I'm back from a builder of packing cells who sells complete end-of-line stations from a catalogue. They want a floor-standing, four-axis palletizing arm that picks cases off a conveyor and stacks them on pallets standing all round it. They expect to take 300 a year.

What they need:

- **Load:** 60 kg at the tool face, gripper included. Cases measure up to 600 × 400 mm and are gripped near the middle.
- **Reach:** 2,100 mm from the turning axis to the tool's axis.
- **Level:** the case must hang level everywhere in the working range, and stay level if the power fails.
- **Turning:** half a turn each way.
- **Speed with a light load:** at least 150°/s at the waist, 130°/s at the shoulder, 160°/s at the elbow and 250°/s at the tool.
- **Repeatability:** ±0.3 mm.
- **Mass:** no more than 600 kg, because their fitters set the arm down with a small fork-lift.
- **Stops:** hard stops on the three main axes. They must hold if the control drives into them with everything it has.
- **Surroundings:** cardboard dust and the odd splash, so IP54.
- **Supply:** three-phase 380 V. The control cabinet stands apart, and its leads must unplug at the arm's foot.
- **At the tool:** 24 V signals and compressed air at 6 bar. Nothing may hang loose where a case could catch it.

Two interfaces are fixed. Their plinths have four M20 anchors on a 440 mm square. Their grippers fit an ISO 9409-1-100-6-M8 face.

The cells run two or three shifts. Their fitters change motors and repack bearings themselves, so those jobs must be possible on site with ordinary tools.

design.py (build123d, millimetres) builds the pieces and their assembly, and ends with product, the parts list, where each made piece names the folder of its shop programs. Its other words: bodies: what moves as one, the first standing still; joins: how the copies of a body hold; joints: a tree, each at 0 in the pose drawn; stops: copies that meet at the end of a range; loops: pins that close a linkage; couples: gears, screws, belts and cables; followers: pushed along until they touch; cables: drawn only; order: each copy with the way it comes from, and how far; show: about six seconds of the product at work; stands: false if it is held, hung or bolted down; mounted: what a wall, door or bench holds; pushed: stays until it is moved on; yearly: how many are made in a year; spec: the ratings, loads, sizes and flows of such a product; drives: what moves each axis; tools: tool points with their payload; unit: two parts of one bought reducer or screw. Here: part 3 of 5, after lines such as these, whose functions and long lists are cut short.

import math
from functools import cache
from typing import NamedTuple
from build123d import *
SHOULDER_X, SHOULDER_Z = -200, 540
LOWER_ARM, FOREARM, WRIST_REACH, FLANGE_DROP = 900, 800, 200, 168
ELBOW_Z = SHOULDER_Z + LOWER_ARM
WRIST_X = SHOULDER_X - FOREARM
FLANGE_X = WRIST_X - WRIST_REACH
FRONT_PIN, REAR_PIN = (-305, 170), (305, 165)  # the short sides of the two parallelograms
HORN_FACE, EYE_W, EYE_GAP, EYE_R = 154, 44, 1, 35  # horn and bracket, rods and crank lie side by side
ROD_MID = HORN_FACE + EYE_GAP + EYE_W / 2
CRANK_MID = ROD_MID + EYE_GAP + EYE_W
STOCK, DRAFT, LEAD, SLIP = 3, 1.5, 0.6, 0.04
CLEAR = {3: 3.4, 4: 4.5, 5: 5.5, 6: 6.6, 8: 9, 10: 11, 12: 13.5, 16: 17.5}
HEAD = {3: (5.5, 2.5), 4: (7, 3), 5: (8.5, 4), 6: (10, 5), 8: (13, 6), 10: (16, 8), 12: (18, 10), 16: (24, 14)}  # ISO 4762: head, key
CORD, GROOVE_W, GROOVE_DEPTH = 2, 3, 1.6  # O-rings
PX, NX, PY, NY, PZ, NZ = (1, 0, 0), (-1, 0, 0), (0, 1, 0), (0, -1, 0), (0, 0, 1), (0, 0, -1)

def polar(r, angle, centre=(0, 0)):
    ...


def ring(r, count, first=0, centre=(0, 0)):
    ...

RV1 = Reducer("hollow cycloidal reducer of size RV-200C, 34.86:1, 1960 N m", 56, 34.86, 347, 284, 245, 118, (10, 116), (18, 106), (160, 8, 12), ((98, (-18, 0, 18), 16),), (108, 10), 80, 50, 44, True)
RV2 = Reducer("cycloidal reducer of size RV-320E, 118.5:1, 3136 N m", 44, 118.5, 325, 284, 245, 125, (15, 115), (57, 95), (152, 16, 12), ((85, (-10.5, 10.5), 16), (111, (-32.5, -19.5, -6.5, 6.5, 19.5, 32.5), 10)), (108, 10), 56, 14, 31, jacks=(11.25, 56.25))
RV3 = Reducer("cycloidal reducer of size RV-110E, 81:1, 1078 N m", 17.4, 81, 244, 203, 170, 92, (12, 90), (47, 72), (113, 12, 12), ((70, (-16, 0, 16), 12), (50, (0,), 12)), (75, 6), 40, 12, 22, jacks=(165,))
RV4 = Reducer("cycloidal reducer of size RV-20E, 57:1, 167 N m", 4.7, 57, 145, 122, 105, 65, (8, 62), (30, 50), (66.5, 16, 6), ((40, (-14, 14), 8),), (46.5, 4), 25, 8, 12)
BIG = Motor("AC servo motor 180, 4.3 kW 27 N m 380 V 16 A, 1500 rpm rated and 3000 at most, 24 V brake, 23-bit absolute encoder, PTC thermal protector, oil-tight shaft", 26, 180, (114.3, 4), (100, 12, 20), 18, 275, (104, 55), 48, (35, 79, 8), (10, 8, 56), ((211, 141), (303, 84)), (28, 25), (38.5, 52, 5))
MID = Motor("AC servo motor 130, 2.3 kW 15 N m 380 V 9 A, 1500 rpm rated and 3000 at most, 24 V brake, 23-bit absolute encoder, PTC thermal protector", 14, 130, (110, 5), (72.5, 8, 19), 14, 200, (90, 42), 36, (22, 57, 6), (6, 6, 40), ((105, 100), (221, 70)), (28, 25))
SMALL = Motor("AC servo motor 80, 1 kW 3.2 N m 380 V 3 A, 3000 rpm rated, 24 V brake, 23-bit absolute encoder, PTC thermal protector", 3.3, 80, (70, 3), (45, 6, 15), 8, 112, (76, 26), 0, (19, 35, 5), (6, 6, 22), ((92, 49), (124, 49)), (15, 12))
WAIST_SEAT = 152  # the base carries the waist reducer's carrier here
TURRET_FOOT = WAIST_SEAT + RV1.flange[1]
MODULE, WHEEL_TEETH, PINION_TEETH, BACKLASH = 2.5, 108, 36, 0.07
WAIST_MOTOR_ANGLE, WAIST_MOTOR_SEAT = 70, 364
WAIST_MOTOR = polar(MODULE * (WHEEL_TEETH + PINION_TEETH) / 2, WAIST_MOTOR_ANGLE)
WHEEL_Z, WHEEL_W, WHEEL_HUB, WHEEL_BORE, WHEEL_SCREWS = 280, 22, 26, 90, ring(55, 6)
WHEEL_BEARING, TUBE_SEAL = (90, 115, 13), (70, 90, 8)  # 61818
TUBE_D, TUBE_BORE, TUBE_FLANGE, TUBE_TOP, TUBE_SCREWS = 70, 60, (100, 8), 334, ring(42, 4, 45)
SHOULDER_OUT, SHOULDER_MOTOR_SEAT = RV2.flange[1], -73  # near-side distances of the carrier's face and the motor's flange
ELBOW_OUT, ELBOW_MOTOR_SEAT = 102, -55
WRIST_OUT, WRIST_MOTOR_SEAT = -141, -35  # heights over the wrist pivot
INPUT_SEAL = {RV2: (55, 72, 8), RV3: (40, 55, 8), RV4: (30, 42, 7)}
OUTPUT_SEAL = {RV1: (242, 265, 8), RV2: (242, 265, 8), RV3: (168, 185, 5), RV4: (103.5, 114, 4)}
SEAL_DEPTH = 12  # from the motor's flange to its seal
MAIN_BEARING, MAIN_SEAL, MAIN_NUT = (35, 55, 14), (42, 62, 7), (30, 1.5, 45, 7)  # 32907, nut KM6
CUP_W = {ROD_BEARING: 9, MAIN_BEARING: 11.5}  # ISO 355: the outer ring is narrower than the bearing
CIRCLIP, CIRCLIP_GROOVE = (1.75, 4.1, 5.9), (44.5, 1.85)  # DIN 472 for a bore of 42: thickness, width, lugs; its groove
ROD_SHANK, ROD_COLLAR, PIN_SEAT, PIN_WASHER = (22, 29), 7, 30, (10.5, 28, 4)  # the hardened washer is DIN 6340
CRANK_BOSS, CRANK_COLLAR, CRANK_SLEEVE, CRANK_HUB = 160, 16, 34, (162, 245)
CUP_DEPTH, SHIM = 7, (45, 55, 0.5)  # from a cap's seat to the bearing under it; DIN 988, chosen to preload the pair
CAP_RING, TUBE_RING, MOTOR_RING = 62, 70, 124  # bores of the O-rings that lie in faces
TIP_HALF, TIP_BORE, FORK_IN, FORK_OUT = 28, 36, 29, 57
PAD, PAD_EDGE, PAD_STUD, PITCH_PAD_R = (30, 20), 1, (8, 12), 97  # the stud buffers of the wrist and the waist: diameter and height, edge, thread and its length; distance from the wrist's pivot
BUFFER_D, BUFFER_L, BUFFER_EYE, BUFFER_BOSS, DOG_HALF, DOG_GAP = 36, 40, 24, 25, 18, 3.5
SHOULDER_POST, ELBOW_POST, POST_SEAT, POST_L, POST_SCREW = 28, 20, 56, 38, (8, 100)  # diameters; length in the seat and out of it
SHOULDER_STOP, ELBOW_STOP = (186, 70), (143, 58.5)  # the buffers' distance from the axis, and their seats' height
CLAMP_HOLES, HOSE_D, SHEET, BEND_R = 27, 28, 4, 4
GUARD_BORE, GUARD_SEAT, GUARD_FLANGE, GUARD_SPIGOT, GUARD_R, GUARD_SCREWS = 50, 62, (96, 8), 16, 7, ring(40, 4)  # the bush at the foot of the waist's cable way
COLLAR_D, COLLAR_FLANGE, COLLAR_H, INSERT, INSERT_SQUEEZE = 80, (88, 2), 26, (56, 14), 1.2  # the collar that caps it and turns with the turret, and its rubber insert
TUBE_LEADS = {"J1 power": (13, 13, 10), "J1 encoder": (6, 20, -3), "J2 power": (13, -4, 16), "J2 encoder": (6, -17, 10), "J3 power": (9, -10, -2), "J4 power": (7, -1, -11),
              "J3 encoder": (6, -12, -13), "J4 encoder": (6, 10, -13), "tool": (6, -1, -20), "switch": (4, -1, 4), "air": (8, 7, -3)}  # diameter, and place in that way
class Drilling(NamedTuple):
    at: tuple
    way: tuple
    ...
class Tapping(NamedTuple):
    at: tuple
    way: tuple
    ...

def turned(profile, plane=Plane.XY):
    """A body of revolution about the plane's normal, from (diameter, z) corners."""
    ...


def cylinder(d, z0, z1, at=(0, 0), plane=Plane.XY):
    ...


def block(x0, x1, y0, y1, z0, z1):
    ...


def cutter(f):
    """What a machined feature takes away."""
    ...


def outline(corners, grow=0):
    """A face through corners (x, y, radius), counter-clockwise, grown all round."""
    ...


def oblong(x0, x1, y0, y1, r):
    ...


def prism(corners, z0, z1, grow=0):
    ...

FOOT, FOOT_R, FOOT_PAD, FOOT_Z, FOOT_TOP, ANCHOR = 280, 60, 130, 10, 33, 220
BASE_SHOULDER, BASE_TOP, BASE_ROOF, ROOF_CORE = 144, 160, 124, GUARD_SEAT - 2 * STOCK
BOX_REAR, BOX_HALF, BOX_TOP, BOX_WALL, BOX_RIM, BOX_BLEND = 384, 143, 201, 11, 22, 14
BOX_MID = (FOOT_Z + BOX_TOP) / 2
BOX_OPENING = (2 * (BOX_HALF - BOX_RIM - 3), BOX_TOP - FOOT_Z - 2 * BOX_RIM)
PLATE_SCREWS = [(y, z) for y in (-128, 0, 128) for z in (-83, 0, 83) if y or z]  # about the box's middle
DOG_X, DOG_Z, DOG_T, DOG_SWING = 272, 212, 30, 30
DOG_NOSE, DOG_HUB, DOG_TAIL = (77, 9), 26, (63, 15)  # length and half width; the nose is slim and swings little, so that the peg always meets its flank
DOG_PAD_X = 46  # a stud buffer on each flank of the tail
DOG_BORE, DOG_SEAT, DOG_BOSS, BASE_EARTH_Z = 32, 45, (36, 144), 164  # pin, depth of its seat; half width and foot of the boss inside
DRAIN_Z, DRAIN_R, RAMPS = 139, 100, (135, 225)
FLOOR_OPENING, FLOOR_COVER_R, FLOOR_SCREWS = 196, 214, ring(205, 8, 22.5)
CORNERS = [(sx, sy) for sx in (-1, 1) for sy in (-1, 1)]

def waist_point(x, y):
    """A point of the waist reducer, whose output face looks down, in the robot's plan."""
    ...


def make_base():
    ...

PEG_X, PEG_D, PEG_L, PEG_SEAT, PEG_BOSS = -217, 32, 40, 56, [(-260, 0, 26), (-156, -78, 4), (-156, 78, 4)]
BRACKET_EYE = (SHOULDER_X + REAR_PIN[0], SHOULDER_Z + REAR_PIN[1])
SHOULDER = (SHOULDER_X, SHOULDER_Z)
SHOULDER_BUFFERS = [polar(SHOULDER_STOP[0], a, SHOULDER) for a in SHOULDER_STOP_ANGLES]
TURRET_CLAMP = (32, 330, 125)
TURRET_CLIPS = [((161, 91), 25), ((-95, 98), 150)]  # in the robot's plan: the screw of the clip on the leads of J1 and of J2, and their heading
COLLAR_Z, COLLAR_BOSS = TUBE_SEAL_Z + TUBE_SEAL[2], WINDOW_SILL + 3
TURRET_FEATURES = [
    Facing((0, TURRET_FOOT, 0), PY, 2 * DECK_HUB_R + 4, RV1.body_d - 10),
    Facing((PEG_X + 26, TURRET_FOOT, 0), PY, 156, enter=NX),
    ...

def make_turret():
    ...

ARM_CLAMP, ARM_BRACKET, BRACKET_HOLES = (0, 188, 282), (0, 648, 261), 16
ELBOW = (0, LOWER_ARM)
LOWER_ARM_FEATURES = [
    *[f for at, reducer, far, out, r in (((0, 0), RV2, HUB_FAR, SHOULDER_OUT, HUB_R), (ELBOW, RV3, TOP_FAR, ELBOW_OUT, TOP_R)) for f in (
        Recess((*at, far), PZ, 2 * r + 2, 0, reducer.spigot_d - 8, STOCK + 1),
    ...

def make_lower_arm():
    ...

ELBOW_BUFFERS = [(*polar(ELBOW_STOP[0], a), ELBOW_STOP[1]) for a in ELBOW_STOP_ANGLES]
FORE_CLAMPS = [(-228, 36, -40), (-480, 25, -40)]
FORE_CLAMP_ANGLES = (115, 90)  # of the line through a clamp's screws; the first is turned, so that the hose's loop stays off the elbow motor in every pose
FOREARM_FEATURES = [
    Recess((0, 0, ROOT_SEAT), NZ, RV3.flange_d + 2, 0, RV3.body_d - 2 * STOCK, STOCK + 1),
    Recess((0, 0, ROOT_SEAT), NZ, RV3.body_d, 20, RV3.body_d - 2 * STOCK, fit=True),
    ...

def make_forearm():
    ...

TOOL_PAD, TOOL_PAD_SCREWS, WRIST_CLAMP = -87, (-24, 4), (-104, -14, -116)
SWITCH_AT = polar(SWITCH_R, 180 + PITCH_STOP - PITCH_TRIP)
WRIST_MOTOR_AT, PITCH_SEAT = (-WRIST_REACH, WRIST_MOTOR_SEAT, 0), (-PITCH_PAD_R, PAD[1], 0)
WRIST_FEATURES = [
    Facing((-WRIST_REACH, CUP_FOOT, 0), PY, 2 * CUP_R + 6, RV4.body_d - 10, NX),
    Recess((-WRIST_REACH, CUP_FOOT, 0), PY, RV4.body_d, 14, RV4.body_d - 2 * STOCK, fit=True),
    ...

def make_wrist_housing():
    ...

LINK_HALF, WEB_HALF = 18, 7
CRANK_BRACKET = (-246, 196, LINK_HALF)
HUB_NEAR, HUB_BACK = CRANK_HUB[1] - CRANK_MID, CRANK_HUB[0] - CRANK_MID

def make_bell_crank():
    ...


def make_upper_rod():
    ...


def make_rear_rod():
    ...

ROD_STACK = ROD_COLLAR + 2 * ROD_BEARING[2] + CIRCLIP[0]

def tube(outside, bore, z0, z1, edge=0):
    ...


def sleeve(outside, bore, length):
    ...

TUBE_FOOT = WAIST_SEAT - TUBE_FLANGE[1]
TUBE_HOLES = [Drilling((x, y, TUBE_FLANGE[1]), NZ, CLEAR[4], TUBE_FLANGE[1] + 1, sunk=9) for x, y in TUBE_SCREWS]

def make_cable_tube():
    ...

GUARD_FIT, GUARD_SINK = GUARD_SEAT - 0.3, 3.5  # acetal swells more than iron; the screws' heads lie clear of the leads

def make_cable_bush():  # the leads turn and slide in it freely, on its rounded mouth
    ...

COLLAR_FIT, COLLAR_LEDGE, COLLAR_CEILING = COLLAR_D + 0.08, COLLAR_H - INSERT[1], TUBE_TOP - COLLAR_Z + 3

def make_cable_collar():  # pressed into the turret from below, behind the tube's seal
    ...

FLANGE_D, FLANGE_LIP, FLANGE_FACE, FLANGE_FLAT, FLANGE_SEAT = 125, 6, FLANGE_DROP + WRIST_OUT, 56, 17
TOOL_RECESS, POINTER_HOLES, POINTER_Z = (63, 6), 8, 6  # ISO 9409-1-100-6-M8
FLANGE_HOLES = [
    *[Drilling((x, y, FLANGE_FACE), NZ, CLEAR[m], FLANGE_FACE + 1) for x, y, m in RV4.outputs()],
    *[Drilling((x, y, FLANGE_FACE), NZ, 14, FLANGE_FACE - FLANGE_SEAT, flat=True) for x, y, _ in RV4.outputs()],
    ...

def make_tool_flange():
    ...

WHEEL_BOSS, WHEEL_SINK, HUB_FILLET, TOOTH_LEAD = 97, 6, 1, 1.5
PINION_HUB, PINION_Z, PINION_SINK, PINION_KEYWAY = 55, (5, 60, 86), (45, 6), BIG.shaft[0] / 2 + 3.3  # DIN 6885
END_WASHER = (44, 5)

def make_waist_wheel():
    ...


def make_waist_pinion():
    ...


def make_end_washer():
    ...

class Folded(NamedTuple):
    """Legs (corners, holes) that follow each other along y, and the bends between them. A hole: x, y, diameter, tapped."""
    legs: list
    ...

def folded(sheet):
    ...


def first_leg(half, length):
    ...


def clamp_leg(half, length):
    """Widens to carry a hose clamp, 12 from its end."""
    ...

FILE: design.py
BRACKET_HALF, BRACKET_FOOT, CLAMP_END = 25, 11, 12
BRACKET_SCREWS = [(s * BRACKET_HOLES, BRACKET_FOOT, CLEAR[6], False) for s in (-1, 1)]
ARM_BRACKET_SHEET = Folded([(first_leg(BRACKET_HALF, 26), BRACKET_SCREWS), (oblong(-BRACKET_HALF, BRACKET_HALF, 0, 42, 0), []), clamp_leg(BRACKET_HALF, 32)], (24, -24))
CRANK_BRACKET_SHEET = Folded([(first_leg(BRACKET_HALF, 61), BRACKET_SCREWS), clamp_leg(BRACKET_HALF, 79)], (90,))
TOOL_SOCKET_AT, TOOL_AIR_AT, TOOL_SOCKET_SCREWS, TOOL_PLATE_MID, TOOL_PLATE_EDGE, AIR_HOLE = (-34, 48), (20, 67), 12.5, 20, 32, 10.5
TOOL_PLATE_SHEET = Folded([(first_leg(60, 52), [(TOOL_PLATE_MID - y, TOOL_PLATE_EDGE, CLEAR[6], False) for y in TOOL_PAD_SCREWS]),
                           ([(-60, 0, 0), (60, 0, 0), (60, 92, 3), (-60, 92, 3)],
                            [(*TOOL_SOCKET_AT, 20, False), (*TOOL_AIR_AT, AIR_HOLE, False), *[(TOOL_SOCKET_AT[0] + a * TOOL_SOCKET_SCREWS, TOOL_SOCKET_AT[1] + b * TOOL_SOCKET_SCREWS, 3, True) for a, b in CORNERS]])], (90,))
LEAD_STUD, LEAD_CLIP = 10, (-12, 105)  # the bracket that grips the harness behind the base sockets
LEAD_BRACKET_SHEET = Folded([(first_leg(BRACKET_HALF, 22), [(s * BRACKET_HOLES, LEAD_STUD, CLEAR[6], False) for s in (-1, 1)]),
                             ([(-BRACKET_HALF, 0, 0), (BRACKET_HALF, 0, 0), (BRACKET_HALF, 117, 4), (-BRACKET_HALF, 117, 4)], [(*LEAD_CLIP, CLEAR[6], False)])], (90,))


def make_lead_bracket():
    return folded(LEAD_BRACKET_SHEET)


def make_arm_bracket():
    return folded(ARM_BRACKET_SHEET)


def make_crank_bracket():
    return folded(CRANK_BRACKET_SHEET)


def make_tool_plate():
    return folded(TOOL_PLATE_SHEET)


PLATE_SIZE = (277, 187)
GASKET_T, SPACER, FLOOR_T = 6, (5.3, 8, 4), 2  # closed-cell foam, squeezed to the length of the spacers round the screws
HAN_AT, HAN_CUTOUT, HAN_SCREWS = [(-25, 38), (-25, -38)], (112, 35), (65, 16)  # size 24 B bulkhead housings
BOARD_AT, BOARD_SIZE, BOARD_HOLES, BOARD_T, BOARD_SPACER = (82, -20), (62, 90), (26, 40), 1.6, (3.2, 6, 6)
CELL_X, CELL_TOP, CELL_PEGS = 10, 15, ((6, -2.75), (-6, -49.2))  # Keystone 2460 holders
AIR_AT, EARTH_AT, LEAD_BRACKET_AT = (85, 52), (-104, 0), (-25, 17)
LEAD_STUDS = [(LEAD_BRACKET_AT[0] + s * BRACKET_HOLES, LEAD_BRACKET_AT[1] - LEAD_STUD) for s in (-1, 1)]
HAN_HOLES = [(x + a * HAN_SCREWS[0], y + b * HAN_SCREWS[1]) for x, y in HAN_AT for a, b in CORNERS]
BOARD_STUDS = [(BOARD_AT[0] + a * BOARD_HOLES[0], BOARD_AT[1] + b * BOARD_HOLES[1]) for a, b in CORNERS]
PLATE_HOLES = [*[Tapping((x, y, SHEET), NZ, 4, SHEET + 2) for x, y in HAN_HOLES], Drilling((*AIR_AT, SHEET), NZ, AIR_HOLE, SHEET + 1),
               *[Drilling((*at, SHEET), NZ, m, SHEET + 1, reamed=True) for m, spots in ((3, BOARD_STUDS), (6, [EARTH_AT, *LEAD_STUDS])) for at in spots]]


def plate_face(hole, *cutouts):
    with BuildSketch() as face:
        RectangleRounded(*PLATE_SIZE, 5)
        with Locations(*PLATE_SCREWS):
            Circle(hole / 2, mode=Mode.SUBTRACT)
        for at, size, r in cutouts:
            with Locations(at):
                RectangleRounded(*size, r, mode=Mode.SUBTRACT)
    return face.sketch.face()


def connector_plate_face():
    return plate_face(CLEAR[5], *[(at, HAN_CUTOUT, 3) for at in HAN_AT])


def gasket_face():
    return plate_face(SPACER[1], ((0, 0), BOX_OPENING, 12))


def make_connector_plate():
    with BuildPart() as piece:
        extrude(connector_plate_face(), SHEET)
        add([cutter(f) for f in PLATE_HOLES], mode=Mode.SUBTRACT)
    return piece.part


def make_plate_gasket():
    with BuildPart() as piece:
        extrude(gasket_face(), GASKET_T)
    return piece.part


def pierced_disc(d, holes):
    with BuildSketch() as face:
        Circle(d / 2)
        for at, size in holes:
            with Locations(at):
                Circle(size / 2, mode=Mode.SUBTRACT)
    return face.sketch.face()


def floor_face():
    return pierced_disc(2 * FLOOR_COVER_R, [(at, CLEAR[5]) for at in FLOOR_SCREWS])


def floor_gasket_face():
    return pierced_disc(2 * FLOOR_COVER_R, [*[(at, SPACER[1]) for at in FLOOR_SCREWS], ((0, 0), 2 * FLOOR_OPENING)])


def make_floor_cover():
    with BuildPart() as piece:
        extrude(floor_face(), FLOOR_T)
    return piece.part


def make_floor_gasket():
    with BuildPart() as piece:
        extrude(floor_gasket_face(), GASKET_T)
    return piece.part


def make_battery_board():
    with BuildPart() as piece:
        with BuildSketch():
            Rectangle(*BOARD_SIZE)
            with GridLocations(2 * BOARD_HOLES[0], 2 * BOARD_HOLES[1], 2, 2):
                Circle(1.6, mode=Mode.SUBTRACT)
            with Locations(*[(s * CELL_X + x, CELL_TOP + y) for s in (-1, 1) for x, y in CELL_PEGS]):
                Circle(1.3, mode=Mode.SUBTRACT)
        extrude(amount=BOARD_T)
    return piece.part


# ---------------------------------------------------------------- reducers, drawn without their teeth
def inside(rv):
    """Radii of the main bearings' seat and race and of the pin ring, the throw, and depths in whole millimetres."""
    seat = round((rv.spigot_d + rv.body_d / 2) / 3)
    return seat, seat - round(0.07 * rv.spigot_d), seat - round(0.035 * rv.spigot_d), round(0.006 * rv.spigot_d, 1), lambda share: -round(share * rv.length)


def bearing_width(rv):
    z = inside(rv)[-1]
    return min(z(0.2) - z(0.36), z(0.74) - z(0.9))


def spur_stage(rv):
    """Where the first stage lies: at the output face, or at the far end of a hollow reducer."""
    width = round(0.14 * rv.length)
    return (2 - rv.length, 2 - rv.length + width) if rv.hollow else (-2 - width, -2)


def groove(d, z):
    """Room for an O-ring on a spigot."""
    return tube(d + 2, round(d) - 2 * GROOVE_DEPTH, z - GROOVE_W / 2, z + GROOVE_W / 2)


def case_groove(rv):
    return -rv.flange[1] - 4.5


SPIGOT_GROOVE = -3.5
LIP_ROOM, RACE_PLAY = 0.5, 0.02  # the main bearings seat on the pin ring's shoulders and the carrier holds them there; the case's rear lip stands clear


def make_reducer_case(rv):
    seat, _, pins, _, z = inside(rv)
    (front, back), (near, far), body, lip = rv.case, rv.flange, rv.body_d - SLIP, rv.spigot_d + 1
    (_, seal_d, seal_w), front_seat, back_seat, back_lip = OUTPUT_SEAL[rv], z(0.2) - bearing_width(rv), z(0.9) + bearing_width(rv), z(0.9) - LIP_ROOM
    with BuildPart() as piece:
        add(turned([(seal_d, -front), (body - 2, -front), (body, -front - 1), (body, -near), (rv.flange_d - 2, -near), (rv.flange_d, -near - 1), (rv.flange_d, 1 - far), (rv.flange_d - 2, -far), (body, -far),
                    (body, 1 - back), (body - 2, -back), (lip, -back), (lip, back_lip), (2 * seat, back_lip), (2 * seat, back_seat), (2 * pins, back_seat),
                    (2 * pins, front_seat), (2 * seat, front_seat), (2 * seat, -front - seal_w), (seal_d, -front - seal_w)]))
        add(groove(body, case_groove(rv)), mode=Mode.SUBTRACT)
        add([cylinder(CLEAR[rv.case_screws[2]], -far, -near, at) for at in ring(*rv.case_screws[:2])], mode=Mode.SUBTRACT)
        for angle in rv.jacks:
            add([cylinder(8, -far, -near, at) for at in ring(rv.case_screws[0], 2, angle)], mode=Mode.SUBTRACT)
    return piece.part

def make_reducer_carrier(rv):
    _, race, _, _, z = inside(rv)
    spigot, low, high = rv.spigot_d - SLIP, *spur_stage(rv)
    low, high = (-rv.length, high + 1) if rv.hollow else (low - 1, 0)
    with BuildPart() as piece:
        add(turned([(0, 0), (spigot - 1.2, 0), (spigot, -LEAD), (spigot, z(0.2)), (2 * race, z(0.2)), (2 * race, z(0.38)), (0, z(0.38))]))
        add(turned([(0, z(0.72)), (2 * race, z(0.72)), (2 * race, z(0.9)), (spigot, z(0.9)), (spigot, -rv.length), (0, -rv.length)]))
        add([cylinder(round(0.15 * rv.spigot_d), z(0.72), z(0.38), at) for at in ring(round(0.32 * rv.spigot_d), 3, 90)])
        add(groove(spigot, SPIGOT_GROOVE), mode=Mode.SUBTRACT)
        add(cylinder(2 * rv.bore_r, -rv.length, 0), mode=Mode.SUBTRACT)
        add(cylinder(2 * rv.sun_r + 4, low, high), mode=Mode.SUBTRACT)
        for at in ring(rv.crank_r, 3, 30):
            add(cylinder(2 * (rv.crank_r - rv.sun_r) + 1, low, high, at), mode=Mode.SUBTRACT)
            add(cylinder(round(0.1 * rv.spigot_d), -rv.length, 0, at), mode=Mode.SUBTRACT)
        add([cylinder(m, -2 * m, 0, (x, y)) for x, y, m in rv.outputs()], mode=Mode.SUBTRACT)
        add(cylinder(rv.dowel[1], -DOWELS[rv.dowel[1]] / 2, 0, rv.dowel_at()), mode=Mode.SUBTRACT)
        if rv.hollow:
            add(cylinder(8, z(0.38), 0, waist_point(0, -DRAIN_R)), mode=Mode.SUBTRACT)
    return piece.part


def make_main_bearing(rv):
    seat, race, *_ = inside(rv)
    with BuildPart() as piece:
        add(tube(2 * seat, 2 * race + SLIP, 0, bearing_width(rv) - RACE_PLAY, 0.5))
    return piece.part


def make_cycloid_disc(rv):
    _, _, pins, throw, z = inside(rv)
    with BuildPart() as piece:
        with BuildSketch():
            Circle(pins - throw - 0.3)
            Circle(rv.bore_r + throw, mode=Mode.SUBTRACT)
            with PolarLocations(rv.crank_r, 3, 30):
                Circle(round(0.075 * rv.spigot_d), mode=Mode.SUBTRACT)
            with PolarLocations(round(0.32 * rv.spigot_d), 3, 90):
                Circle(round(0.075 * rv.spigot_d) + throw + 1, mode=Mode.SUBTRACT)
        extrude(amount=min(z(0.38) - z(0.55), z(0.55) - z(0.72)) - 0.5)
    return piece.part


def make_crankshaft(rv):
    _, _, _, throw, z = inside(rv)
    with BuildPart() as piece:
        add(cylinder(round(0.1 * rv.spigot_d), 2 - rv.length, -2))
        add(cylinder(2 * (rv.crank_r - rv.sun_r) - 0.6, *spur_stage(rv)))
        add(cylinder(2 * round(0.075 * rv.spigot_d), z(0.55), z(0.38), (throw, 0)))
        add(cylinder(2 * round(0.075 * rv.spigot_d), z(0.72), z(0.55), (-throw, 0)))
    return piece.part


def make_centre_gear():
    """The hollow input of the waist reducer, upright, from the wheel's seat."""
    top, (low, high) = WAIST_SEAT + RV1.length - WHEEL_Z, [WAIST_SEAT - z - WHEEL_Z for z in spur_stage(RV1)[::-1]]
    bore, journal, hub, end = TUBE_D + 6, 2 * RV1.bore_r - SLIP, WHEEL_BORE - 0.01, WHEEL_HUB + WHEEL_BEARING[2]
    with BuildPart() as piece:
        add(turned([(bore, low - 14), (journal, low - 14), (journal, low - 0.95), (2 * RV1.sun_r, low - 0.95), (2 * RV1.sun_r, top + 0.5), (124, top + 0.5), (124, 0), (hub, 0), (hub, end - LEAD), (hub - 1.2, end), (bore, end)]))
        add([cylinder(6, top, 0, at) for at in WHEEL_SCREWS], mode=Mode.SUBTRACT)
    return piece.part


def key_span(motor):
    return motor.shaft[1] - 4 - motor.key[2], motor.shaft[1] - 4


def key_floor(motor):
    return motor.shaft[0] / 2 - 0.6 * motor.key[1]


def make_input_gear(rv, motor, reach, screw):
    """In its motor's frame; reach: from the motor's flange to the reducer's output face."""
    d, tip, m = motor.shaft
    sleeve_d, low = INPUT_SEAL[rv][0], reach + spur_stage(rv)[0]
    with BuildPart() as piece:
        add(turned([(0, 8), (sleeve_d - 2, 8), (sleeve_d, 10), (sleeve_d, tip + 2), (sleeve_d - 4, tip + 4), (2 * rv.sun_r - 3, tip + 4), (2 * rv.sun_r - 3, low), (2 * rv.sun_r, low), (2 * rv.sun_r, reach - 2), (0, reach - 2)]))
        add(cylinder(d, 8, tip), mode=Mode.SUBTRACT)
        add(block(0, key_floor(motor) + motor.key[1] + 0.2, -motor.key[0] / 2, motor.key[0] / 2, 8, tip - 2), mode=Mode.SUBTRACT)
        add(cylinder(CLEAR[m], tip, reach), mode=Mode.SUBTRACT)
        add(cylinder(HEAD[m][0] + 1, tip + screw - 2 * m, reach), mode=Mode.SUBTRACT)
    return piece.part


# ---------------------------------------------------------------- motors
def motor_inside(motor):
    """Bearing (bore, outside, width), the stator's outside and bore, and depths in whole millimetres."""
    d = motor.shaft[0]
    return (d + 5, 2 * d + 10, round(0.45 * d)), round(0.84 * motor.frame), round(0.48 * motor.frame), lambda share: -round(share * motor.body)


def make_motor_housing(motor):
    (journal, race, width), room, _, z = motor_inside(motor)
    half, end = motor.frame / 2, -motor.body - motor.cap[1]
    with BuildPart() as piece:
        with BuildSketch():
            RectangleRounded(motor.frame, motor.frame, 0.11 * motor.frame)
            with PolarLocations(motor.screws[0], 4, 45):
                Circle(CLEAR[motor.screws[1]] / 2, mode=Mode.SUBTRACT)
        extrude(amount=-motor.flange)
        with BuildSketch(Plane.XY.offset(-motor.flange)):
            if motor.fins:
                step = 360 / motor.fins
                Polygon(*[polar(half - 6 * low, step * (i + part)) for i in range(motor.fins) for low, part in ((1, -0.3), (0, -0.16), (0, 0.16), (1, 0.3))], align=None)
            else:
                RegularPolygon(half - 0.5, 8, major_radius=False, rotation=22.5)
        extrude(amount=motor.flange - motor.body)
        add(tube(motor.pilot[0] - SLIP, 0, -1, motor.pilot[1], 0.5))
        add(tube(motor.cap[0], 0, end, 3 - motor.body, 3))
        for (depth, mouth), size in zip(motor.sockets, motor.plugs):
            k = size / PLUG_THREAD
            add(block(20, mouth - 15 * k, -19 * k, 19 * k, -depth - 19 * k, -depth + 19 * k))
            add(cylinder(size, 20, mouth, (0, -depth), Plane.YZ))
        hole = journal + 1
        add(turned([(0, motor.pilot[1]), (hole, motor.pilot[1]), (hole, -2), (race, -2), (race, -2 - width), (room, -2 - width), (room, z(0.68)), (race, z(0.68)), (race, z(0.68) - width), (hole, z(0.68) - width),
                    (hole, z(0.8)), (room, z(0.8)), (room, 4 - motor.body), (hole, 4 - motor.body), (hole, -motor.body), (motor.cap[0] - 6, -motor.body), (motor.cap[0] - 6, end + 4), (0, end + 4)]), mode=Mode.SUBTRACT)
        if motor.seal:
            add(cylinder(motor.seal[1], motor.pilot[1] - motor.seal[2], motor.pilot[1]), mode=Mode.SUBTRACT)
    return piece.part


def make_motor_stator(motor):
    (_, _, width), room, bore, z = motor_inside(motor)
    top, low, coil = -width - 4, z(0.68) + 2, round(0.07 * motor.body)
    with BuildPart() as piece:
        add(turned([(bore + 6, top), (room - 10, top), (room - 10, top - coil), (room, top - coil), (room, low + coil), (room - 10, low + coil), (room - 10, low), (bore + 6, low), (bore + 6, low + coil),
                    (bore, low + coil), (bore, top - coil), (bore + 6, top - coil)]))
    return piece.part


def make_motor_rotor(motor):
    (journal, _, width), room, bore, z = motor_inside(motor)
    d, tip, m = motor.shaft
    run, coil, brake = journal - SLIP, round(0.07 * motor.body), z(0.8) - 2
    front, back, end = -2.05 - width, z(0.68) + 0.05, -motor.body - motor.cap[1] + 10
    with BuildPart() as piece:
        add(turned([(0, tip), (d - 1.2, tip), (d, tip - LEAD), (d, PINION_Z[0]), (run, PINION_Z[0]), (run, front), (journal + 6, front), (journal + 6, front - coil), (bore - 1.5, front - coil), (bore - 1.5, back + coil),
                    (journal + 6, back + coil), (journal + 6, back), (run, back), (run, brake), (room - 16, brake), (room - 16, brake - 4), (journal - 6, brake - 4), (journal - 6, -motor.body), (9, -motor.body), (9, end), (0, end)]))
        add(make_key(motor), mode=Mode.SUBTRACT)
        add(cylinder(m, tip - 3 * m, tip), mode=Mode.SUBTRACT)
    return piece.part


def make_key(motor):
    low, high = key_span(motor)
    with BuildPart() as piece:
        with BuildSketch(Plane.YZ.offset(key_floor(motor))):
            with Locations((0, (low + high) / 2)):
                SlotOverall(high - low, motor.key[0], rotation=90)
        extrude(amount=motor.key[1])
    return piece.part


def make_motor_bearing(motor):
    (journal, race, width), *_ = motor_inside(motor)
    return sleeve(race, journal, width)


def make_motor_brake(motor):
    (journal, _, _), room, _, z = motor_inside(motor)
    with BuildPart() as piece:
        add(tube(room - 6, journal, 4 - motor.body, z(0.8) - 6.3, 1))
    return piece.part


def make_motor_encoder(motor):
    with BuildPart() as piece:
        add(tube(56, 9.2, -motor.body - round(0.6 * motor.cap[1]), -motor.body, 1))
    return piece.part


PLUG_THREAD, PLUG_ELBOW, PLUG_END, BOOT_END = 28, 52, 42, 68  # of the largest plug; the others are to scale


def make_plug(size):
    """An angled round plug; z = 0 at its socket's mouth, the lead leaves along +X."""
    with BuildPart() as piece:
        add(turned([(0, 0), (28, 0), (28, -10), (33, -10), (34, -9), (34, 12), (30, 14), (30, 19), (34, 20), (34, 27), (28, 29), (28, 36), (0, 36)]))
        with BuildSketch(Plane.XY.offset(36)):
            Circle(14)
        revolve(axis=Axis((16, 0, 36), PY), revolution_arc=90)
        add(turned([(0, 16), (28, 16), (28, 28), (31, 29), (31, PLUG_END - 1), (29, PLUG_END), (0, PLUG_END)], Plane((0, 0, PLUG_ELBOW), z_dir=PX)))
        scale(by=size / PLUG_THREAD, about=(0, 0, 0))
    return piece.part


def make_boot(size):
    k = size / PLUG_THREAD
    with BuildPart() as piece:
        add(turned([(0, PLUG_END * k), (22 * k, PLUG_END * k), (15 * k, BOOT_END * k), (0, BOOT_END * k)], Plane((0, 0, PLUG_ELBOW * k), z_dir=PX)))
    return piece.part


# ---------------------------------------------------------------- standard parts
DOWELS = {10: 24, 6: 18, 4: 12}
COPPER = {5: (5.2, 9, 1), 6: (6.2, 10, 1), 8: (8.2, 12, 1), 10: (10.2, 16, 1)}  # sealing rings DIN 7603 A


def key_socket(key, top, depth):
    with BuildPart() as socket:
        with BuildSketch(Plane.XY.offset(top)):
            RegularPolygon(key / 2, 6, major_radius=False)
        extrude(amount=-depth)
    return socket.part


def shank(m, length):
    tip = min(0.12 * m, 0.6)
    return [(0, -length), (m - 2 * tip, -length), (m, tip - length)]


@cache
def make_screw(m, length):
    """ISO 4762"""
    head, key = HEAD[m]
    with BuildPart() as piece:
        add(turned([*shank(m, length), (m, 0), (head, 0), (head, 0.9 * m), (0.88 * head, m), (0, m)]))
        add(key_socket(key, m, 0.55 * m), mode=Mode.SUBTRACT)
    return piece.part


@cache
def make_button_screw(m, length):
    """ISO 7380"""
    head, high, key = {3: (5.7, 1.65, 2), 5: (9.5, 2.75, 3), 6: (10.5, 3.3, 4)}[m]
    with BuildPart() as piece:
        add(turned([*shank(m, length), (m, 0), (head, 0), (head, 0.15 * high), (0.85 * head, 0.55 * high), (1.25 * key, high), (0, high)]))
        add(key_socket(key, high, 0.6 * high), mode=Mode.SUBTRACT)
    return piece.part


@cache
def make_sunk_screw(m, length):
    """ISO 10642"""
    head = 2.24 * m
    with BuildPart() as piece:
        add(turned([*shank(m, length), (m, (m - head) / 2), (head, 0), (0, 0)]))
        add(key_socket(0.625 * m, 0, 0.45 * m), mode=Mode.SUBTRACT)
    return piece.part


def make_set_screw(m, length):
    with BuildPart() as piece:
        add(turned([*shank(m, length), (m, 0), (0, 0)]))
        add(key_socket(m / 2, 0, length / 2), mode=Mode.SUBTRACT)
    return piece.part


SCREW_PLUGS = {10: (14, 8), 16: (21, 12)}  # DIN 908: head, length


@cache
def make_screw_plug(m):
    head, length = SCREW_PLUGS[m]
    with BuildPart() as piece:
        add(turned([*shank(m, length), (m, 0), (head, 0), (head, 2.5), (head - 1, 3), (0, 3)]))
        add(key_socket(m / 2, 3, 5), mode=Mode.SUBTRACT)
    return piece.part


def make_dowel(d):
    with BuildPart() as piece:
        add(tube(d, 0, 0, DOWELS[d], d / 10))
    return piece.part


def ring_on(spigot):
    """Bore of an O-ring as it lies in a spigot's groove; it is bought at the whole millimetre below."""
    return spigot - 2 * GROOVE_DEPTH


@cache
def make_o_ring(bore):
    with BuildPart() as piece:
        Torus((bore + CORD) / 2, CORD / 2)
    return piece.part


@cache
def make_lip_seal(bore, outside, width):
    wall = (outside - bore) / 4
    with BuildPart() as piece:
        add(turned([(bore + wall, 0), (outside - 0.6, 0), (outside, 0.3), (outside, width), (outside - wall, width), (outside - wall, width / 3), (bore + 2 * wall, width / 3), (bore + 1.5 * wall, 0.9 * width),
                    (bore + 0.6 * wall, 0.9 * width), (bore, 0.65 * width)]))
    return piece.part


def race_line(bore, outside):
    """Diameters at which the rollers meet the cup: at its thin and at its thick end."""
    return outside - 3, outside - 6.5


@cache
def make_cup(bore, outside, width):
    """Outer ring of a taper roller bearing; its thick end is at z = width."""
    (thin, thick), start = race_line(bore, outside), width - CUP_W[bore, outside, width]
    with BuildPart() as piece:
        add(turned([(thin, start), (outside, start), (outside, width - 0.3), (outside - 0.6, width), (thick, width)]))
    return piece.part


@cache
def make_cone(bore, outside, width):
    """Inner ring with its rollers and cage; its thick end is at z = 0."""
    thin, thick = race_line(bore, outside)
    at = lambda z: thick + (thin - thick) * (width - z) / CUP_W[bore, outside, width] - 0.06
    with BuildPart() as piece:
        add(turned([(bore + 0.6, 0), (bore + 7, 0), (bore + 7, 1.5), (at(1.5), 1.5), (at(width - 1), width - 1), (bore + 4, width - 1), (bore + 4, width), (bore, width), (bore, 0.3)]))
    return piece.part


def make_circlip():
    """DIN 472, as it lies in its groove."""
    (thick, width, lug), r = CIRCLIP, CIRCLIP_GROOVE[0] / 2
    with BuildPart() as piece:
        with BuildSketch():
            Circle(r)
            Circle(r - width, mode=Mode.SUBTRACT)
            with Locations(*[polar(r - lug / 2 - 0.2, a) for a in (-25, 25)]):
                Circle(lug / 2)
                Circle(1.25, mode=Mode.SUBTRACT)
            Polygon((0, 0), polar(2 * r, -18), polar(2 * r, 18), align=None, mode=Mode.SUBTRACT)
        extrude(amount=thick)
    return piece.part


def make_ball_ring(outer):
    bore, outside, width = WHEEL_BEARING
    middle = (bore + outside) / 2
    with BuildPart() as piece:
        add(tube(outside, middle + 2.04, 0, width, 0.5) if outer else tube(middle + 2, bore, 0, width))
        add(tube(middle + (5.04 if outer else 5), middle, 0.3 * width - 0.02 * outer, 0.7 * width + 0.02 * outer), mode=Mode.SUBTRACT if outer else Mode.ADD)
    return piece.part


def make_lock_nut(pin):
    """DIN 981"""
    (m, _, outside, height), face = pin.nut, pin.lock[0]
    with BuildPart() as piece:
        add(turned([(m, 0), (face, 0), (outside, (outside - face) / 2 * math.tan(math.radians(30))), (outside, height), (m, height)]))
        with PolarLocations(outside / 2, 4):
            Box(4, pin.lock[3], 2 * height + 2, mode=Mode.SUBTRACT)
    return piece.part


def make_lock_washer(pin):
    """DIN 5406, with one tab bent into the nut's slot."""
    (flat, outside, thick, tongue, reach), nut = pin.lock, pin.nut[2]
    rise = (outside - flat) / 2 * math.tan(math.radians(25))
    with BuildPart() as piece:
        with BuildSketch():
            Circle(flat / 2)
            Circle(pin.nut[0] / 2 + 0.1, mode=Mode.SUBTRACT)
            with Locations((reach, 0)):
                Rectangle(3, tongue, align=(Align.MIN, Align.CENTER))
        extrude(amount=thick)
        tab = [(flat / 2 - 0.5, 0), (flat / 2, 0), (outside / 2, rise), (outside / 2, rise + thick), (flat / 2, thick), (flat / 2 - 0.5, thick)]
        bent = [(flat / 2 - 0.5, 0), (nut / 2 - 1.9 + thick, 0), (nut / 2 - 1.9 + thick, 4.5), (nut / 2 - 1.9, 4.5), (nut / 2 - 1.9, thick), (flat / 2 - 0.5, thick)]
        for k in range(13):
            with BuildSketch(Plane.XZ.rotated((0, 0, 360 * k / 13))):
                Polygon(*(tab if k else bent), align=None)
            extrude(amount=tongue / 2 - 0.2, both=True)
    return piece.part


@cache
def make_flat_ring(bore, outside, thick):
    """A shim, a sealing ring or a spacer."""
    with BuildPart() as piece:
        add(tube(outside, bore, 0, thick))
    return piece.part


def make_buffer(post):
    """A polyurethane cap, stretched over its post."""
    with BuildPart() as piece:
        add(turned([(post - 1, 0), (BUFFER_D, 0), (BUFFER_D, BUFFER_L), (BUFFER_EYE, BUFFER_L), (BUFFER_EYE, POST_L), (post - 1, POST_L)]))
        fillet(piece.edges().filter_by(GeomType.CIRCLE).group_by(Axis.Z)[-1].sort_by(SortBy.RADIUS)[-1], 2)
    return piece.part


PAD_PLATE = 2


def make_pad():  # polyurethane, cast onto the plate of its stud
    with BuildPart() as piece:
        add(turned([(0, PAD_PLATE), (PAD[0], PAD_PLATE), (PAD[0], PAD[1] - PAD_EDGE), (PAD[0] - 2 * PAD_EDGE, PAD[1]), (0, PAD[1])]))
    return piece.part


def make_pad_stud():
    with BuildPart() as piece:
        add(turned([*shank(*PAD_STUD), (PAD_STUD[0], 0), (PAD[0], 0), (PAD[0], PAD_PLATE), (0, PAD_PLATE)]))
    return piece.part


def make_cable_insert():  # it grips the leads where they leave the waist, and shuts out dust and spray; its slits are left out
    with BuildPart() as piece:
        with BuildSketch():
            Circle(INSERT[0] / 2 + INSERT_SQUEEZE)
            for d, x, y in TUBE_LEADS.values():
                with Locations((x, y)):
                    Circle(d / 2, mode=Mode.SUBTRACT)
        extrude(amount=INSERT[1])
    return piece.part


SWITCH_D, SWITCH_L, SWITCH_GAP = 12, 50, 2


def make_switch():  # z = 0 is its sensing face; its plug screws onto the other end
    with BuildPart() as piece:
        add(turned([(0, 0), (SWITCH_D - 1, 0), (SWITCH_D, 0.5), (SWITCH_D, SWITCH_L - 0.5), (SWITCH_D - 1, SWITCH_L), (0, SWITCH_L)]))
    return piece.part


CLIP_WALL, CLIP_W, CLIP_TAB, POWER_CLIP, SMALL_CLIP = 3, 15, 8, 27, 20


def clip_centre(d):
    """Where the bundle lies, seen from the clip's screw; it runs along Y."""
    r = d / 2 + CLIP_WALL
    return r + CLIP_TAB, 0, r


@cache
def make_clip(d):
    """DIN 3016, lined with rubber"""
    x, _, r = clip_centre(d)
    with BuildPart() as piece:
        with BuildSketch(Plane.XZ):
            with Locations((-CLIP_TAB, 0)):
                Rectangle(x + CLIP_TAB, CLAMP_T, align=(Align.MIN, Align.MIN))
            with Locations((x, r)):
                Circle(r)
                Circle(d / 2, mode=Mode.SUBTRACT)
        extrude(amount=CLIP_W / 2, both=True)
        with Locations((0, 0, CLAMP_T)):
            Hole(CLEAR[6] / 2)
    return piece.part


HOSE_AXIS, CLAMP_T, CLAMP_BEAD, FITTING_L = HOSE_D / 2, 2, (1.5, 6), 44


def make_hose_clamp():
    """A saddle clamp with a bead along its back; the hose runs along Y."""
    with BuildPart() as piece:
        with BuildSketch():
            SlotCenterToCenter(2 * CLAMP_HOLES, 16)
        extrude(amount=CLAMP_T)
        for grow, half, mode in ((CLAMP_T, 8, Mode.ADD), (CLAMP_T + CLAMP_BEAD[0], CLAMP_BEAD[1] / 2, Mode.ADD), (0, 8, Mode.SUBTRACT)):
            with BuildSketch(Plane.XZ):
                r = HOSE_AXIS + grow
                add(outline([(-r, 0, 0), (r, 0, 0), (r, HOSE_AXIS + r, r), (-r, HOSE_AXIS + r, r)]))
            extrude(amount=half, both=True, mode=mode)
        with Locations(*[(s * CLAMP_HOLES, 0, CLAMP_T) for s in (-1, 1)]):
            Hole(CLEAR[6] / 2)
    return piece.part


def make_hose_fitting():  # the leads enter and leave the hose here
    with BuildPart() as piece:
        add(tube(HOSE_D + 1, 0, -FITTING_L / 2, FITTING_L / 2, 1.5).moved(Plane((0, 0, HOSE_AXIS), z_dir=PY).location))
    return piece.part


HAN_FLANGE, HAN_REAR, HAN_GASKET, HAN_SQUEEZE = 4, 18, 1, 0.2


def han_flange():
    with BuildSketch() as face:
        RectangleRounded(140, 43, 4)
        with GridLocations(2 * HAN_SCREWS[0], 2 * HAN_SCREWS[1], 2, 2):
            Circle(CLEAR[4] / 2, mode=Mode.SUBTRACT)
    return face.sketch.face()


def make_han_gasket():
    with BuildPart() as piece:
        with BuildSketch(Plane.XY.offset(HAN_SQUEEZE / 2)):
            add(han_flange())
            RectangleRounded(*HAN_CUTOUT, 3, mode=Mode.SUBTRACT)
        extrude(amount=-HAN_GASKET - HAN_SQUEEZE)
    return piece.part


def make_han_socket():
    with BuildPart() as piece:
        extrude(han_flange(), HAN_FLANGE)
        add(prism(oblong(-57, 57, -21, 21, 4), 1, 28))
        add(prism(oblong(-54, 54, -17, 17, 3), -HAN_REAR, 1))
        add(prism(oblong(-53, 53, -17, 17, 3), 20, 29), mode=Mode.SUBTRACT)
        add([cylinder(3.5, 12, 21, (x, y)) for x in range(-44, 45, 8) for y in (-7, 7)], mode=Mode.SUBTRACT)
        for x in (-60, 57):  # locking lever
            with BuildSketch(Plane.YZ.offset(x)):
                add(outline([(-6, 8, 5), (10, 8, 5), (4, 24, 8), (-18, 38, 6), (-32, 38, 3), (-32, 30, 3), (-14, 26, 10)]))
            extrude(amount=3)
        add(cylinder(7, -58, 58, (-27, 34), Plane.YZ))
    return piece.part


HOOD_THREAD, HOOD_END = (18, 6, 15), 45  # M18x1, from and to behind the socket's flange


def make_tool_socket():
    with BuildPart() as piece:
        with BuildSketch():
            RectangleRounded(33, 33, 3)
            with GridLocations(2 * TOOL_SOCKET_SCREWS, 2 * TOOL_SOCKET_SCREWS, 2, 2):
                Circle(CLEAR[3] / 2, mode=Mode.SUBTRACT)
        extrude(amount=2)
        add(turned([(0, -HOOD_THREAD[2]), (HOOD_THREAD[0], -HOOD_THREAD[2]), (HOOD_THREAD[0], -HOOD_THREAD[1]), (19.5, -HOOD_THREAD[1]), (19.5, 1), (22, 1), (22, 16), (0, 16)]))
    return piece.part


def make_socket_hood():  # screws onto the socket's back, closes it, and grips the lead in its gland
    d, start, end = HOOD_THREAD
    with BuildPart() as piece:
        add(turned([(d, -start), (23, -start), (24, -start - 0.5), (24, -26), (15, -32), (15, 2 - HOOD_END), (11, -HOOD_END), (0, -HOOD_END), (0, -end - 1), (d, -end - 1)]))
        with BuildSketch(Plane.XY.offset(-34)):
            RegularPolygon(8.5, 6, major_radius=False)
        extrude(amount=-7)
    return piece.part


def make_tool_plug():
    with BuildPart() as piece:
        add(turned([(0, 16), (22, 16), (22, 6), (29, 6), (30, 7), (30, 18), (27, 20), (22, 40), (22, 44), (25, 44), (25, 52), (0, 52)]))
    return piece.part


def make_tool_boot():
    with BuildPart() as piece:
        add(tube(15, 0, 52, 78, 1))
    return piece.part


AIR_THREAD, AIR_STEM = 11, 20


def make_air_coupling():
    with BuildPart() as piece:
        with BuildSketch():
            RegularPolygon(11, 6, major_radius=False)
        extrude(amount=7)
        add(turned([(0, -AIR_STEM), (8, -AIR_STEM), (8, -AIR_THREAD - 1), (10, -AIR_THREAD), (10, 1), (18, 1), (18, 13), (14, 14), (14, 17), (0, 17)]))
        add(cylinder(5, -AIR_STEM, 17), mode=Mode.SUBTRACT)
    return piece.part


TOOTHED_T, TERMINAL_T, TERMINAL_L, TERMINAL_AXIS = 0.7, 1, 20, 2.6


def make_toothed_washer():
    """DIN 6797 A, as it lies under the nut."""
    with BuildPart() as piece:
        add(tube(11, 6.4, 0, TOOTHED_T))
        with PolarLocations(5.5, 8):
            Box(2, 1.6, 4 * TOOTHED_T, mode=Mode.SUBTRACT)
    return piece.part


def make_ring_terminal():
    with BuildPart() as piece:
        with BuildSketch():
            Circle(5.5)
            Rectangle(13, 5, align=(Align.MIN, Align.CENTER))
            Circle(3.25, mode=Mode.SUBTRACT)
        extrude(amount=TERMINAL_T)
        add(cylinder(5.8, 11, TERMINAL_L, (0, TERMINAL_AXIS), Plane.YZ))
    return piece.part


@cache
def make_nut(m, flats, height, insert=0):
    """ISO 4032 or 4035; with a nylon insert ISO 10511."""
    with BuildPart() as piece:
        with BuildSketch():
            RegularPolygon(flats / 2, 6, major_radius=False)
            Circle(m / 2, mode=Mode.SUBTRACT)
        extrude(amount=height)
        if insert:
            add(turned([(m, height), (0.94 * flats, height), (0.8 * flats, height + insert), (m, height + insert)]))
    return piece.part


def make_stud(m, length):
    """Self-clinching; its flush head closes the hole."""
    with BuildPart() as piece:
        add(turned([(0, 0), (m, 0), *[(d, -z) for d, z in shank(m, length)[::-1]]]))
    return piece.part


# ---------------------------------------------------------------- places
def frame(at, z_dir, x_dir=None):
    return Plane(at, x_dir=x_dir, z_dir=z_dir).location


def link(x, z, near=0):
    return frame((x, -near, z), NY, PX)


def seated(on, at, way, lift=0):
    """A screw that goes in along way, its head `lift` above at."""
    return on * frame(Vector(at) - Vector(way) * lift, -Vector(way))


def lifted(on, z, flip=False):
    return on * Pos(0, 0, z) * Rot(180 * flip, 0, 0)


ON_BASE, ON_TURRET, ON_ARM, ON_FOREARM, ON_WRIST = Location(), link(0, 0), link(*SHOULDER), link(SHOULDER_X, ELBOW_Z), link(WRIST_X, ELBOW_Z)
ON_CRANK = link(SHOULDER_X, ELBOW_Z, CRANK_MID)
ON_REAR_ROD = link(*BRACKET_EYE, ROD_MID) * Rot(0, 0, 90)
ON_UPPER_ROD = link(SHOULDER_X + FRONT_PIN[0], ELBOW_Z + FRONT_PIN[1], ROD_MID)
AT_RV1, AT_RV2 = frame((0, 0, WAIST_SEAT), NZ, PY), link(*SHOULDER, SHOULDER_OUT)
AT_RV3, AT_RV4 = link(SHOULDER_X, ELBOW_Z, ELBOW_OUT) * Rot(0, 0, 180), frame((FLANGE_X, 0, ELBOW_Z + WRIST_OUT), NZ, PX)
AT_M1 = frame((*WAIST_MOTOR, WAIST_MOTOR_SEAT), NZ, (*polar(1, WAIST_MOTOR_ANGLE - 90), 0))
AT_M2, AT_M3 = link(*SHOULDER, SHOULDER_MOTOR_SEAT), frame((SHOULDER_X, -ELBOW_MOTOR_SEAT, ELBOW_Z), NY, NZ)
AT_M4 = frame((FLANGE_X, 0, ELBOW_Z + WRIST_MOTOR_SEAT), NZ, PY)
AT_WHEEL = Pos(0, 0, WHEEL_Z) * Rot(0, 0, WAIST_MOTOR_ANGLE + 180 / WHEEL_TEETH)
AT_TUBE, AT_BUSH, AT_DOG, AT_PEG = Pos(0, 0, TUBE_FOOT), lifted(ON_BASE, BASE_ROOF, True), Pos(DOG_X, 0, DOG_Z), Pos(PEG_X, 0, TURRET_FOOT)
AT_BOX_RIM, AT_FLOOR_RIM = frame((BOX_REAR, 0, BOX_MID), PX, PY), lifted(ON_BASE, FOOT_Z, True)
AT_GASKET, AT_FLOOR_GASKET = [lifted(rim, (SPACER[2] - GASKET_T) / 2) for rim in (AT_BOX_RIM, AT_FLOOR_RIM)]
AT_PLATE, AT_FLOOR_COVER = lifted(AT_BOX_RIM, SPACER[2]), lifted(AT_FLOOR_RIM, SPACER[2])
AT_EARTHS = [lifted(AT_PLATE * Pos(*EARTH_AT, 0), 0, True), frame((DOG_X + DOG_BOSS[0], 0, BASE_EARTH_Z), PX, NY)]  # on the plate and on the base
AT_BOARD = AT_PLATE * Pos(*BOARD_AT, -BOARD_SPACER[2]) * Rot(0, 180, 0)
AT_BOARD_STUDS = [lifted(AT_PLATE * Pos(*at, 0), 0, True) for at in BOARD_STUDS]
AT_ZERO = lifted(AT_RV4, -RV4.flange[0])
AT_POINTER = AT_RV4 * frame((0, FLANGE_FLAT, POINTER_Z), PY, PX)
AT_ARM_BRACKET = ON_ARM * Pos(0, ARM_BRACKET[1] - BRACKET_FOOT, ARM_BRACKET[2])
AT_CRANK_BRACKET = ON_CRANK * frame((CRANK_BRACKET[0], CRANK_BRACKET[1] - BRACKET_FOOT, LINK_HALF + SHEET), NZ, NX)
AT_TOOL_PLATE = ON_WRIST * frame((TOOL_PLATE_EDGE - WRIST_REACH, TOOL_PLATE_MID, TOOL_PAD), NZ, NY)
AT_TOOL_SOCKET, AT_TOOL_AIR = [lifted(AT_TOOL_PLATE * TOOL_PLATE_SHEET.planes()[1] * Pos(*at, 0), 0, True) for at in (TOOL_SOCKET_AT, TOOL_AIR_AT)]
AT_BASE_AIR = AT_PLATE * Pos(*AIR_AT, SHEET + COPPER[10][2])
AT_HANS = [AT_PLATE * Pos(*at, SHEET + HAN_GASKET) for at in HAN_AT]
AT_CRANK_PIN = ON_ARM * Pos(*ELBOW, CRANK_BOSS)
# the pins on the turret, the wrist, the rear rod and the upper rod
AT_ROD_PINS = [link(*BRACKET_EYE, HORN_FACE), ON_WRIST * Pos(*FRONT_PIN, HORN_FACE), *[ON_CRANK * Pos(*at, -EYE_W / 2 - EYE_GAP) for at in (REAR_PIN, FRONT_PIN)]]
AT_EYE_CAPS = [lifted(pin, EYE_GAP + EYE_W) for pin in AT_ROD_PINS]
AT_CAPS = [lifted(ON_CRANK, HUB_NEAR), lifted(ON_WRIST, FORK_OUT), lifted(ON_WRIST, -FORK_OUT, True)]
AT_ROD_BEARINGS = [place for pin in AT_ROD_PINS for place in (lifted(pin, ROD_COLLAR), lifted(pin, ROD_STACK, True))]
# the pairs in the crank's hub and in the wrist stand face to face: their cones are clamped on the pin, and their cups bear on a shoulder or a shim
AT_MAIN_BEARINGS = [lifted(AT_CRANK_PIN, CRANK_COLLAR + MAIN_BEARING[2], True), *[lifted(cap, -CUP_DEPTH - MAIN_BEARING[2]) for cap in AT_CAPS]]
AT_MAIN_SEALS = [lifted(ON_CRANK, HUB_BACK), *[lifted(cap, FORK_IN - FORK_OUT) for cap in AT_CAPS[1:]]]
AT_PIN_WASHERS = [lifted(cap, -CUP_DEPTH) for cap in AT_CAPS[1:]]
AT_SWITCH, AT_PITCH_PAD = ON_WRIST * frame((*SWITCH_AT, -TIP_HALF - SWITCH_GAP), NZ, NY), ON_WRIST * frame(PITCH_SEAT, NY, PX)
AT_SWITCH_PLUG = lifted(AT_SWITCH, SWITCH_L)
AT_BUFFERS = [*[ON_TURRET * Pos(*at, SHOULDER_STOP[1]) for at in SHOULDER_BUFFERS], *[ON_FOREARM * Pos(*at) for at in ELBOW_BUFFERS]]
AT_DOG_PADS = [seated(AT_DOG, (DOG_PAD_X, s * DOG_TAIL[1], DOG_T / 2), (0, -s, 0)) for s in (-1, 1)]
AT_LEAD_BRACKET = AT_PLATE * frame((*LEAD_BRACKET_AT, 0), NZ, PX)
AT_SHELF = AT_LEAD_BRACKET * LEAD_BRACKET_SHEET.planes()[1] * Pos(*LEAD_CLIP, 0)
AT_POWER_CLIP = lifted(AT_SHELF, SHEET)
AT_SMALL_CLIPS = [lifted(AT_SHELF, 0, True), *[frame((*at, TURRET_CLAMP[1]), PZ, (*polar(1, heading - 90), 0)) for at, heading in TURRET_CLIPS]]
AT_CLAMPS = [ON_TURRET * frame(TURRET_CLAMP, PY, PX), ON_ARM * Pos(*ARM_CLAMP),
             AT_ARM_BRACKET * ARM_BRACKET_SHEET.planes()[-1] * Pos(0, ARM_BRACKET_SHEET.lengths()[-1] - CLAMP_END, SHEET),
             AT_CRANK_BRACKET * CRANK_BRACKET_SHEET.planes()[-1] * Pos(0, CRANK_BRACKET_SHEET.lengths()[-1] - CLAMP_END, 0) * Rot(0, 180, 0),
             *[ON_FOREARM * frame(at, NZ, (*polar(-1, angle), 0)) for at, angle in zip(FORE_CLAMPS, FORE_CLAMP_ANGLES)], ON_WRIST * frame(WRIST_CLAMP, NZ, NY)]
ON_CASTINGS, ON_BRACKETS, ON_FITTINGS = (1, 2, 5, 6, 7), (3, 4), (1, 5, 7)  # the clamps, by number
AT_FITTINGS = [AT_CLAMPS[k - 1] for k in ON_FITTINGS]

AT_GREASE_PLUGS = [seated(on, f.at, f.way) for on, table in ((ON_TURRET, TURRET_FEATURES), (ON_ARM, LOWER_ARM_FEATURES), (ON_FOREARM, FOREARM_FEATURES), (ON_WRIST, WRIST_FEATURES))
                   for f in table if isinstance(f, Tapping) and f.fine and f.m == 10]
AT_FLANGE_PLUG = next(seated(AT_RV4, f.at, f.way) for f in FLANGE_HOLES if isinstance(f, Tapping) and f.fine)
SHOULDER_INPUT = (RV2, BIG, SHOULDER_OUT - SHOULDER_MOTOR_SEAT, 90)
ELBOW_INPUT = (RV3, MID, ELBOW_OUT - ELBOW_MOTOR_SEAT, 100)
WRIST_INPUT = (RV4, SMALL, WRIST_MOTOR_SEAT - WRIST_OUT, 70)


def plugs(on, motor, *leads):
    return [on * frame((mouth, 0, -depth), PX, lead) for (depth, mouth), lead in zip(motor.sockets, leads)]


AT_POWER_PLUGS, AT_ENCODER_PLUGS = zip(plugs(AT_M1, BIG, PZ, (0, -1, 2)), plugs(AT_M2, BIG, NY, NY), plugs(AT_M3, MID, NY, PY))
AT_WRIST_PLUGS = plugs(AT_M4, SMALL, PY, PY)


def main_bearings(on, rv):
    z = inside(rv)[-1]
    return [lifted(on, z(0.2) - RACE_PLAY, True), lifted(on, z(0.9) + RACE_PLAY)]


def output_seal(on, rv):
    return lifted(on, -rv.case[0], True)


def discs(on, rv):
    *_, throw, z = inside(rv)
    return [on * Pos(throw, 0, z(0.55) + 0.25), on * Pos(-throw, 0, z(0.72) + 0.25)]


def cranks(on, rv):
    return [on * Pos(*at, 0) for at in ring(rv.crank_r, 3, 30)]


def case_screws(on, rv):
    return [on * Pos(*at, -rv.flange[0]) for at in ring(*rv.case_screws[:2])]


def output_screws(on, rv, grip, m=None):
    return [on * Pos(x, y, grip) for x, y, _ in rv.outputs(m)]


def dowel(on, rv):
    return on * Pos(*rv.dowel_at(), -DOWELS[rv.dowel[1]] / 2)


def motor_bearings(on, motor):
    (_, _, width), _, _, z = motor_inside(motor)
    return [lifted(on, -2 - width), lifted(on, z(0.68) - width)]


def motor_screws(on, motor):
    return [seated(on, (*at, -motor.flange), PZ) for at in ring(motor.screws[0], 4, 45)]


def input_screw(on, rv, motor, reach, screw, over=0):
    """The floor of the input gear's counterbore."""
    return lifted(on, motor.shaft[1] + screw - 2 * motor.shaft[2] + over)


def in_groove(on):
    return lifted(on, -GROOVE_DEPTH / 2)


def at_clamp_holes(numbers, z):
    return [AT_CLAMPS[k - 1] * Pos(s * CLAMP_HOLES, 0, z) for k in numbers for s in (-1, 1)]


def copies(places, piece):
    return [place * piece for place in places]


if __name__ == "__main__":
    assembly = Compound(children=[
        ON_BASE * make_base(),  # Base-1
        ON_TURRET * make_turret(),  # Turret-1
        ON_ARM * make_lower_arm(),  # Lower arm-1
        ON_FOREARM * make_forearm(),  # Forearm-1
        ON_WRIST * make_wrist_housing(),  # Wrist housing-1
        ON_CRANK * make_bell_crank(),  # Bell crank-1
        ON_REAR_ROD * make_rear_rod(),  # Rear rod-1
        ON_UPPER_ROD * make_upper_rod(),  # Upper rod-1
        AT_RV4 * make_tool_flange(),  # Tool flange-1
        # waist
        AT_RV1 * make_reducer_case(RV1),  # Waist reducer case-1
        AT_RV1 * make_reducer_carrier(RV1),  # Waist reducer carrier-1
        *copies(main_bearings(AT_RV1, RV1), make_main_bearing(RV1)),  # Waist main bearing
        output_seal(AT_RV1, RV1) * make_lip_seal(*OUTPUT_SEAL[RV1]),  # Waist output seal-1
        *copies(discs(AT_RV1, RV1), make_cycloid_disc(RV1)),  # Waist cycloid disc
        *copies(cranks(AT_RV1, RV1), make_crankshaft(RV1)),  # Waist crankshaft
        AT_WHEEL * make_centre_gear(),  # Waist centre gear-1
        AT_WHEEL * make_waist_wheel(),  # Waist wheel-1
        *copies([AT_WHEEL * Pos(*at, WHEEL_W - WHEEL_SINK) for at in WHEEL_SCREWS], make_screw(6, 25)),  # Wheel screw
        lifted(AT_WHEEL, WHEEL_HUB) * make_ball_ring(False),  # Wheel bearing inner-1
        lifted(AT_WHEEL, WHEEL_HUB) * make_ball_ring(True),  # Wheel bearing outer-1
        in_groove(lifted(AT_M1, 0, True)) * make_o_ring(MOTOR_RING),  # Motor O-ring-1
        AT_M1 * make_waist_pinion(),  # Waist pinion-1
        *copies([lifted(AT_M1, PINION_Z[2] - PINION_SINK[1]), *AT_PIN_WASHERS], make_end_washer()),  # End washer
        lifted(AT_M1, PINION_Z[2] - PINION_SINK[1] + END_WASHER[1]) * make_sunk_screw(8, 25),  # Pinion screw-1
        *copies(case_screws(AT_RV1, RV1), make_screw(12, 110)),  # Waist case screw
        *copies(output_screws(AT_RV1, RV1, WAIST_SEAT - BASE_ROOF), make_screw(16, 55)),  # Waist carrier screw
        AT_TUBE * make_cable_tube(),  # Cable tube-1
        AT_BUSH * make_cable_bush(),  # Cable bush-1
        *copies([AT_BUSH * Pos(*at, GUARD_FLANGE[1] - GUARD_SINK) for at in GUARD_SCREWS], make_button_screw(5, 12)),  # Bush screw
        Pos(0, 0, COLLAR_Z) * make_cable_collar(),  # Cable collar-1
        Pos(0, 0, COLLAR_Z + COLLAR_LEDGE) * make_cable_insert(),  # Cable insert-1
        in_groove(AT_TUBE) * make_o_ring(TUBE_RING),  # Tube O-ring-1
        Pos(0, 0, COLLAR_Z) * Rot(180, 0, 0) * make_lip_seal(*TUBE_SEAL),  # Tube seal-1
        *copies([AT_TUBE * Pos(*f.at) for f in TUBE_HOLES], make_sunk_screw(4, 16)),  # Tube screw
        # shoulder
        AT_RV2 * make_reducer_case(RV2),  # Shoulder reducer case-1
        AT_RV2 * make_reducer_carrier(RV2),  # Shoulder reducer carrier-1
        *copies(main_bearings(AT_RV2, RV2), make_main_bearing(RV2)),  # Shoulder main bearing
        output_seal(AT_RV2, RV2) * make_lip_seal(*OUTPUT_SEAL[RV2]),  # Shoulder output seal-1
        *copies(discs(AT_RV2, RV2), make_cycloid_disc(RV2)),  # Shoulder cycloid disc
        *copies(cranks(AT_RV2, RV2), make_crankshaft(RV2)),  # Shoulder crankshaft
        AT_M2 * make_input_gear(*SHOULDER_INPUT),  # Shoulder input gear-1
        input_screw(AT_M2, *SHOULDER_INPUT) * make_flat_ring(*COPPER[8]),  # Shoulder gear ring-1
        input_screw(AT_M2, *SHOULDER_INPUT, COPPER[8][2]) * make_screw(8, SHOULDER_INPUT[3]),  # Shoulder gear screw-1
        lifted(AT_M2, SEAL_DEPTH) * make_lip_seal(*INPUT_SEAL[RV2]),  # Shoulder input seal-1
        *copies(case_screws(AT_RV2, RV2), make_screw(12, 60)),  # Shoulder case screw
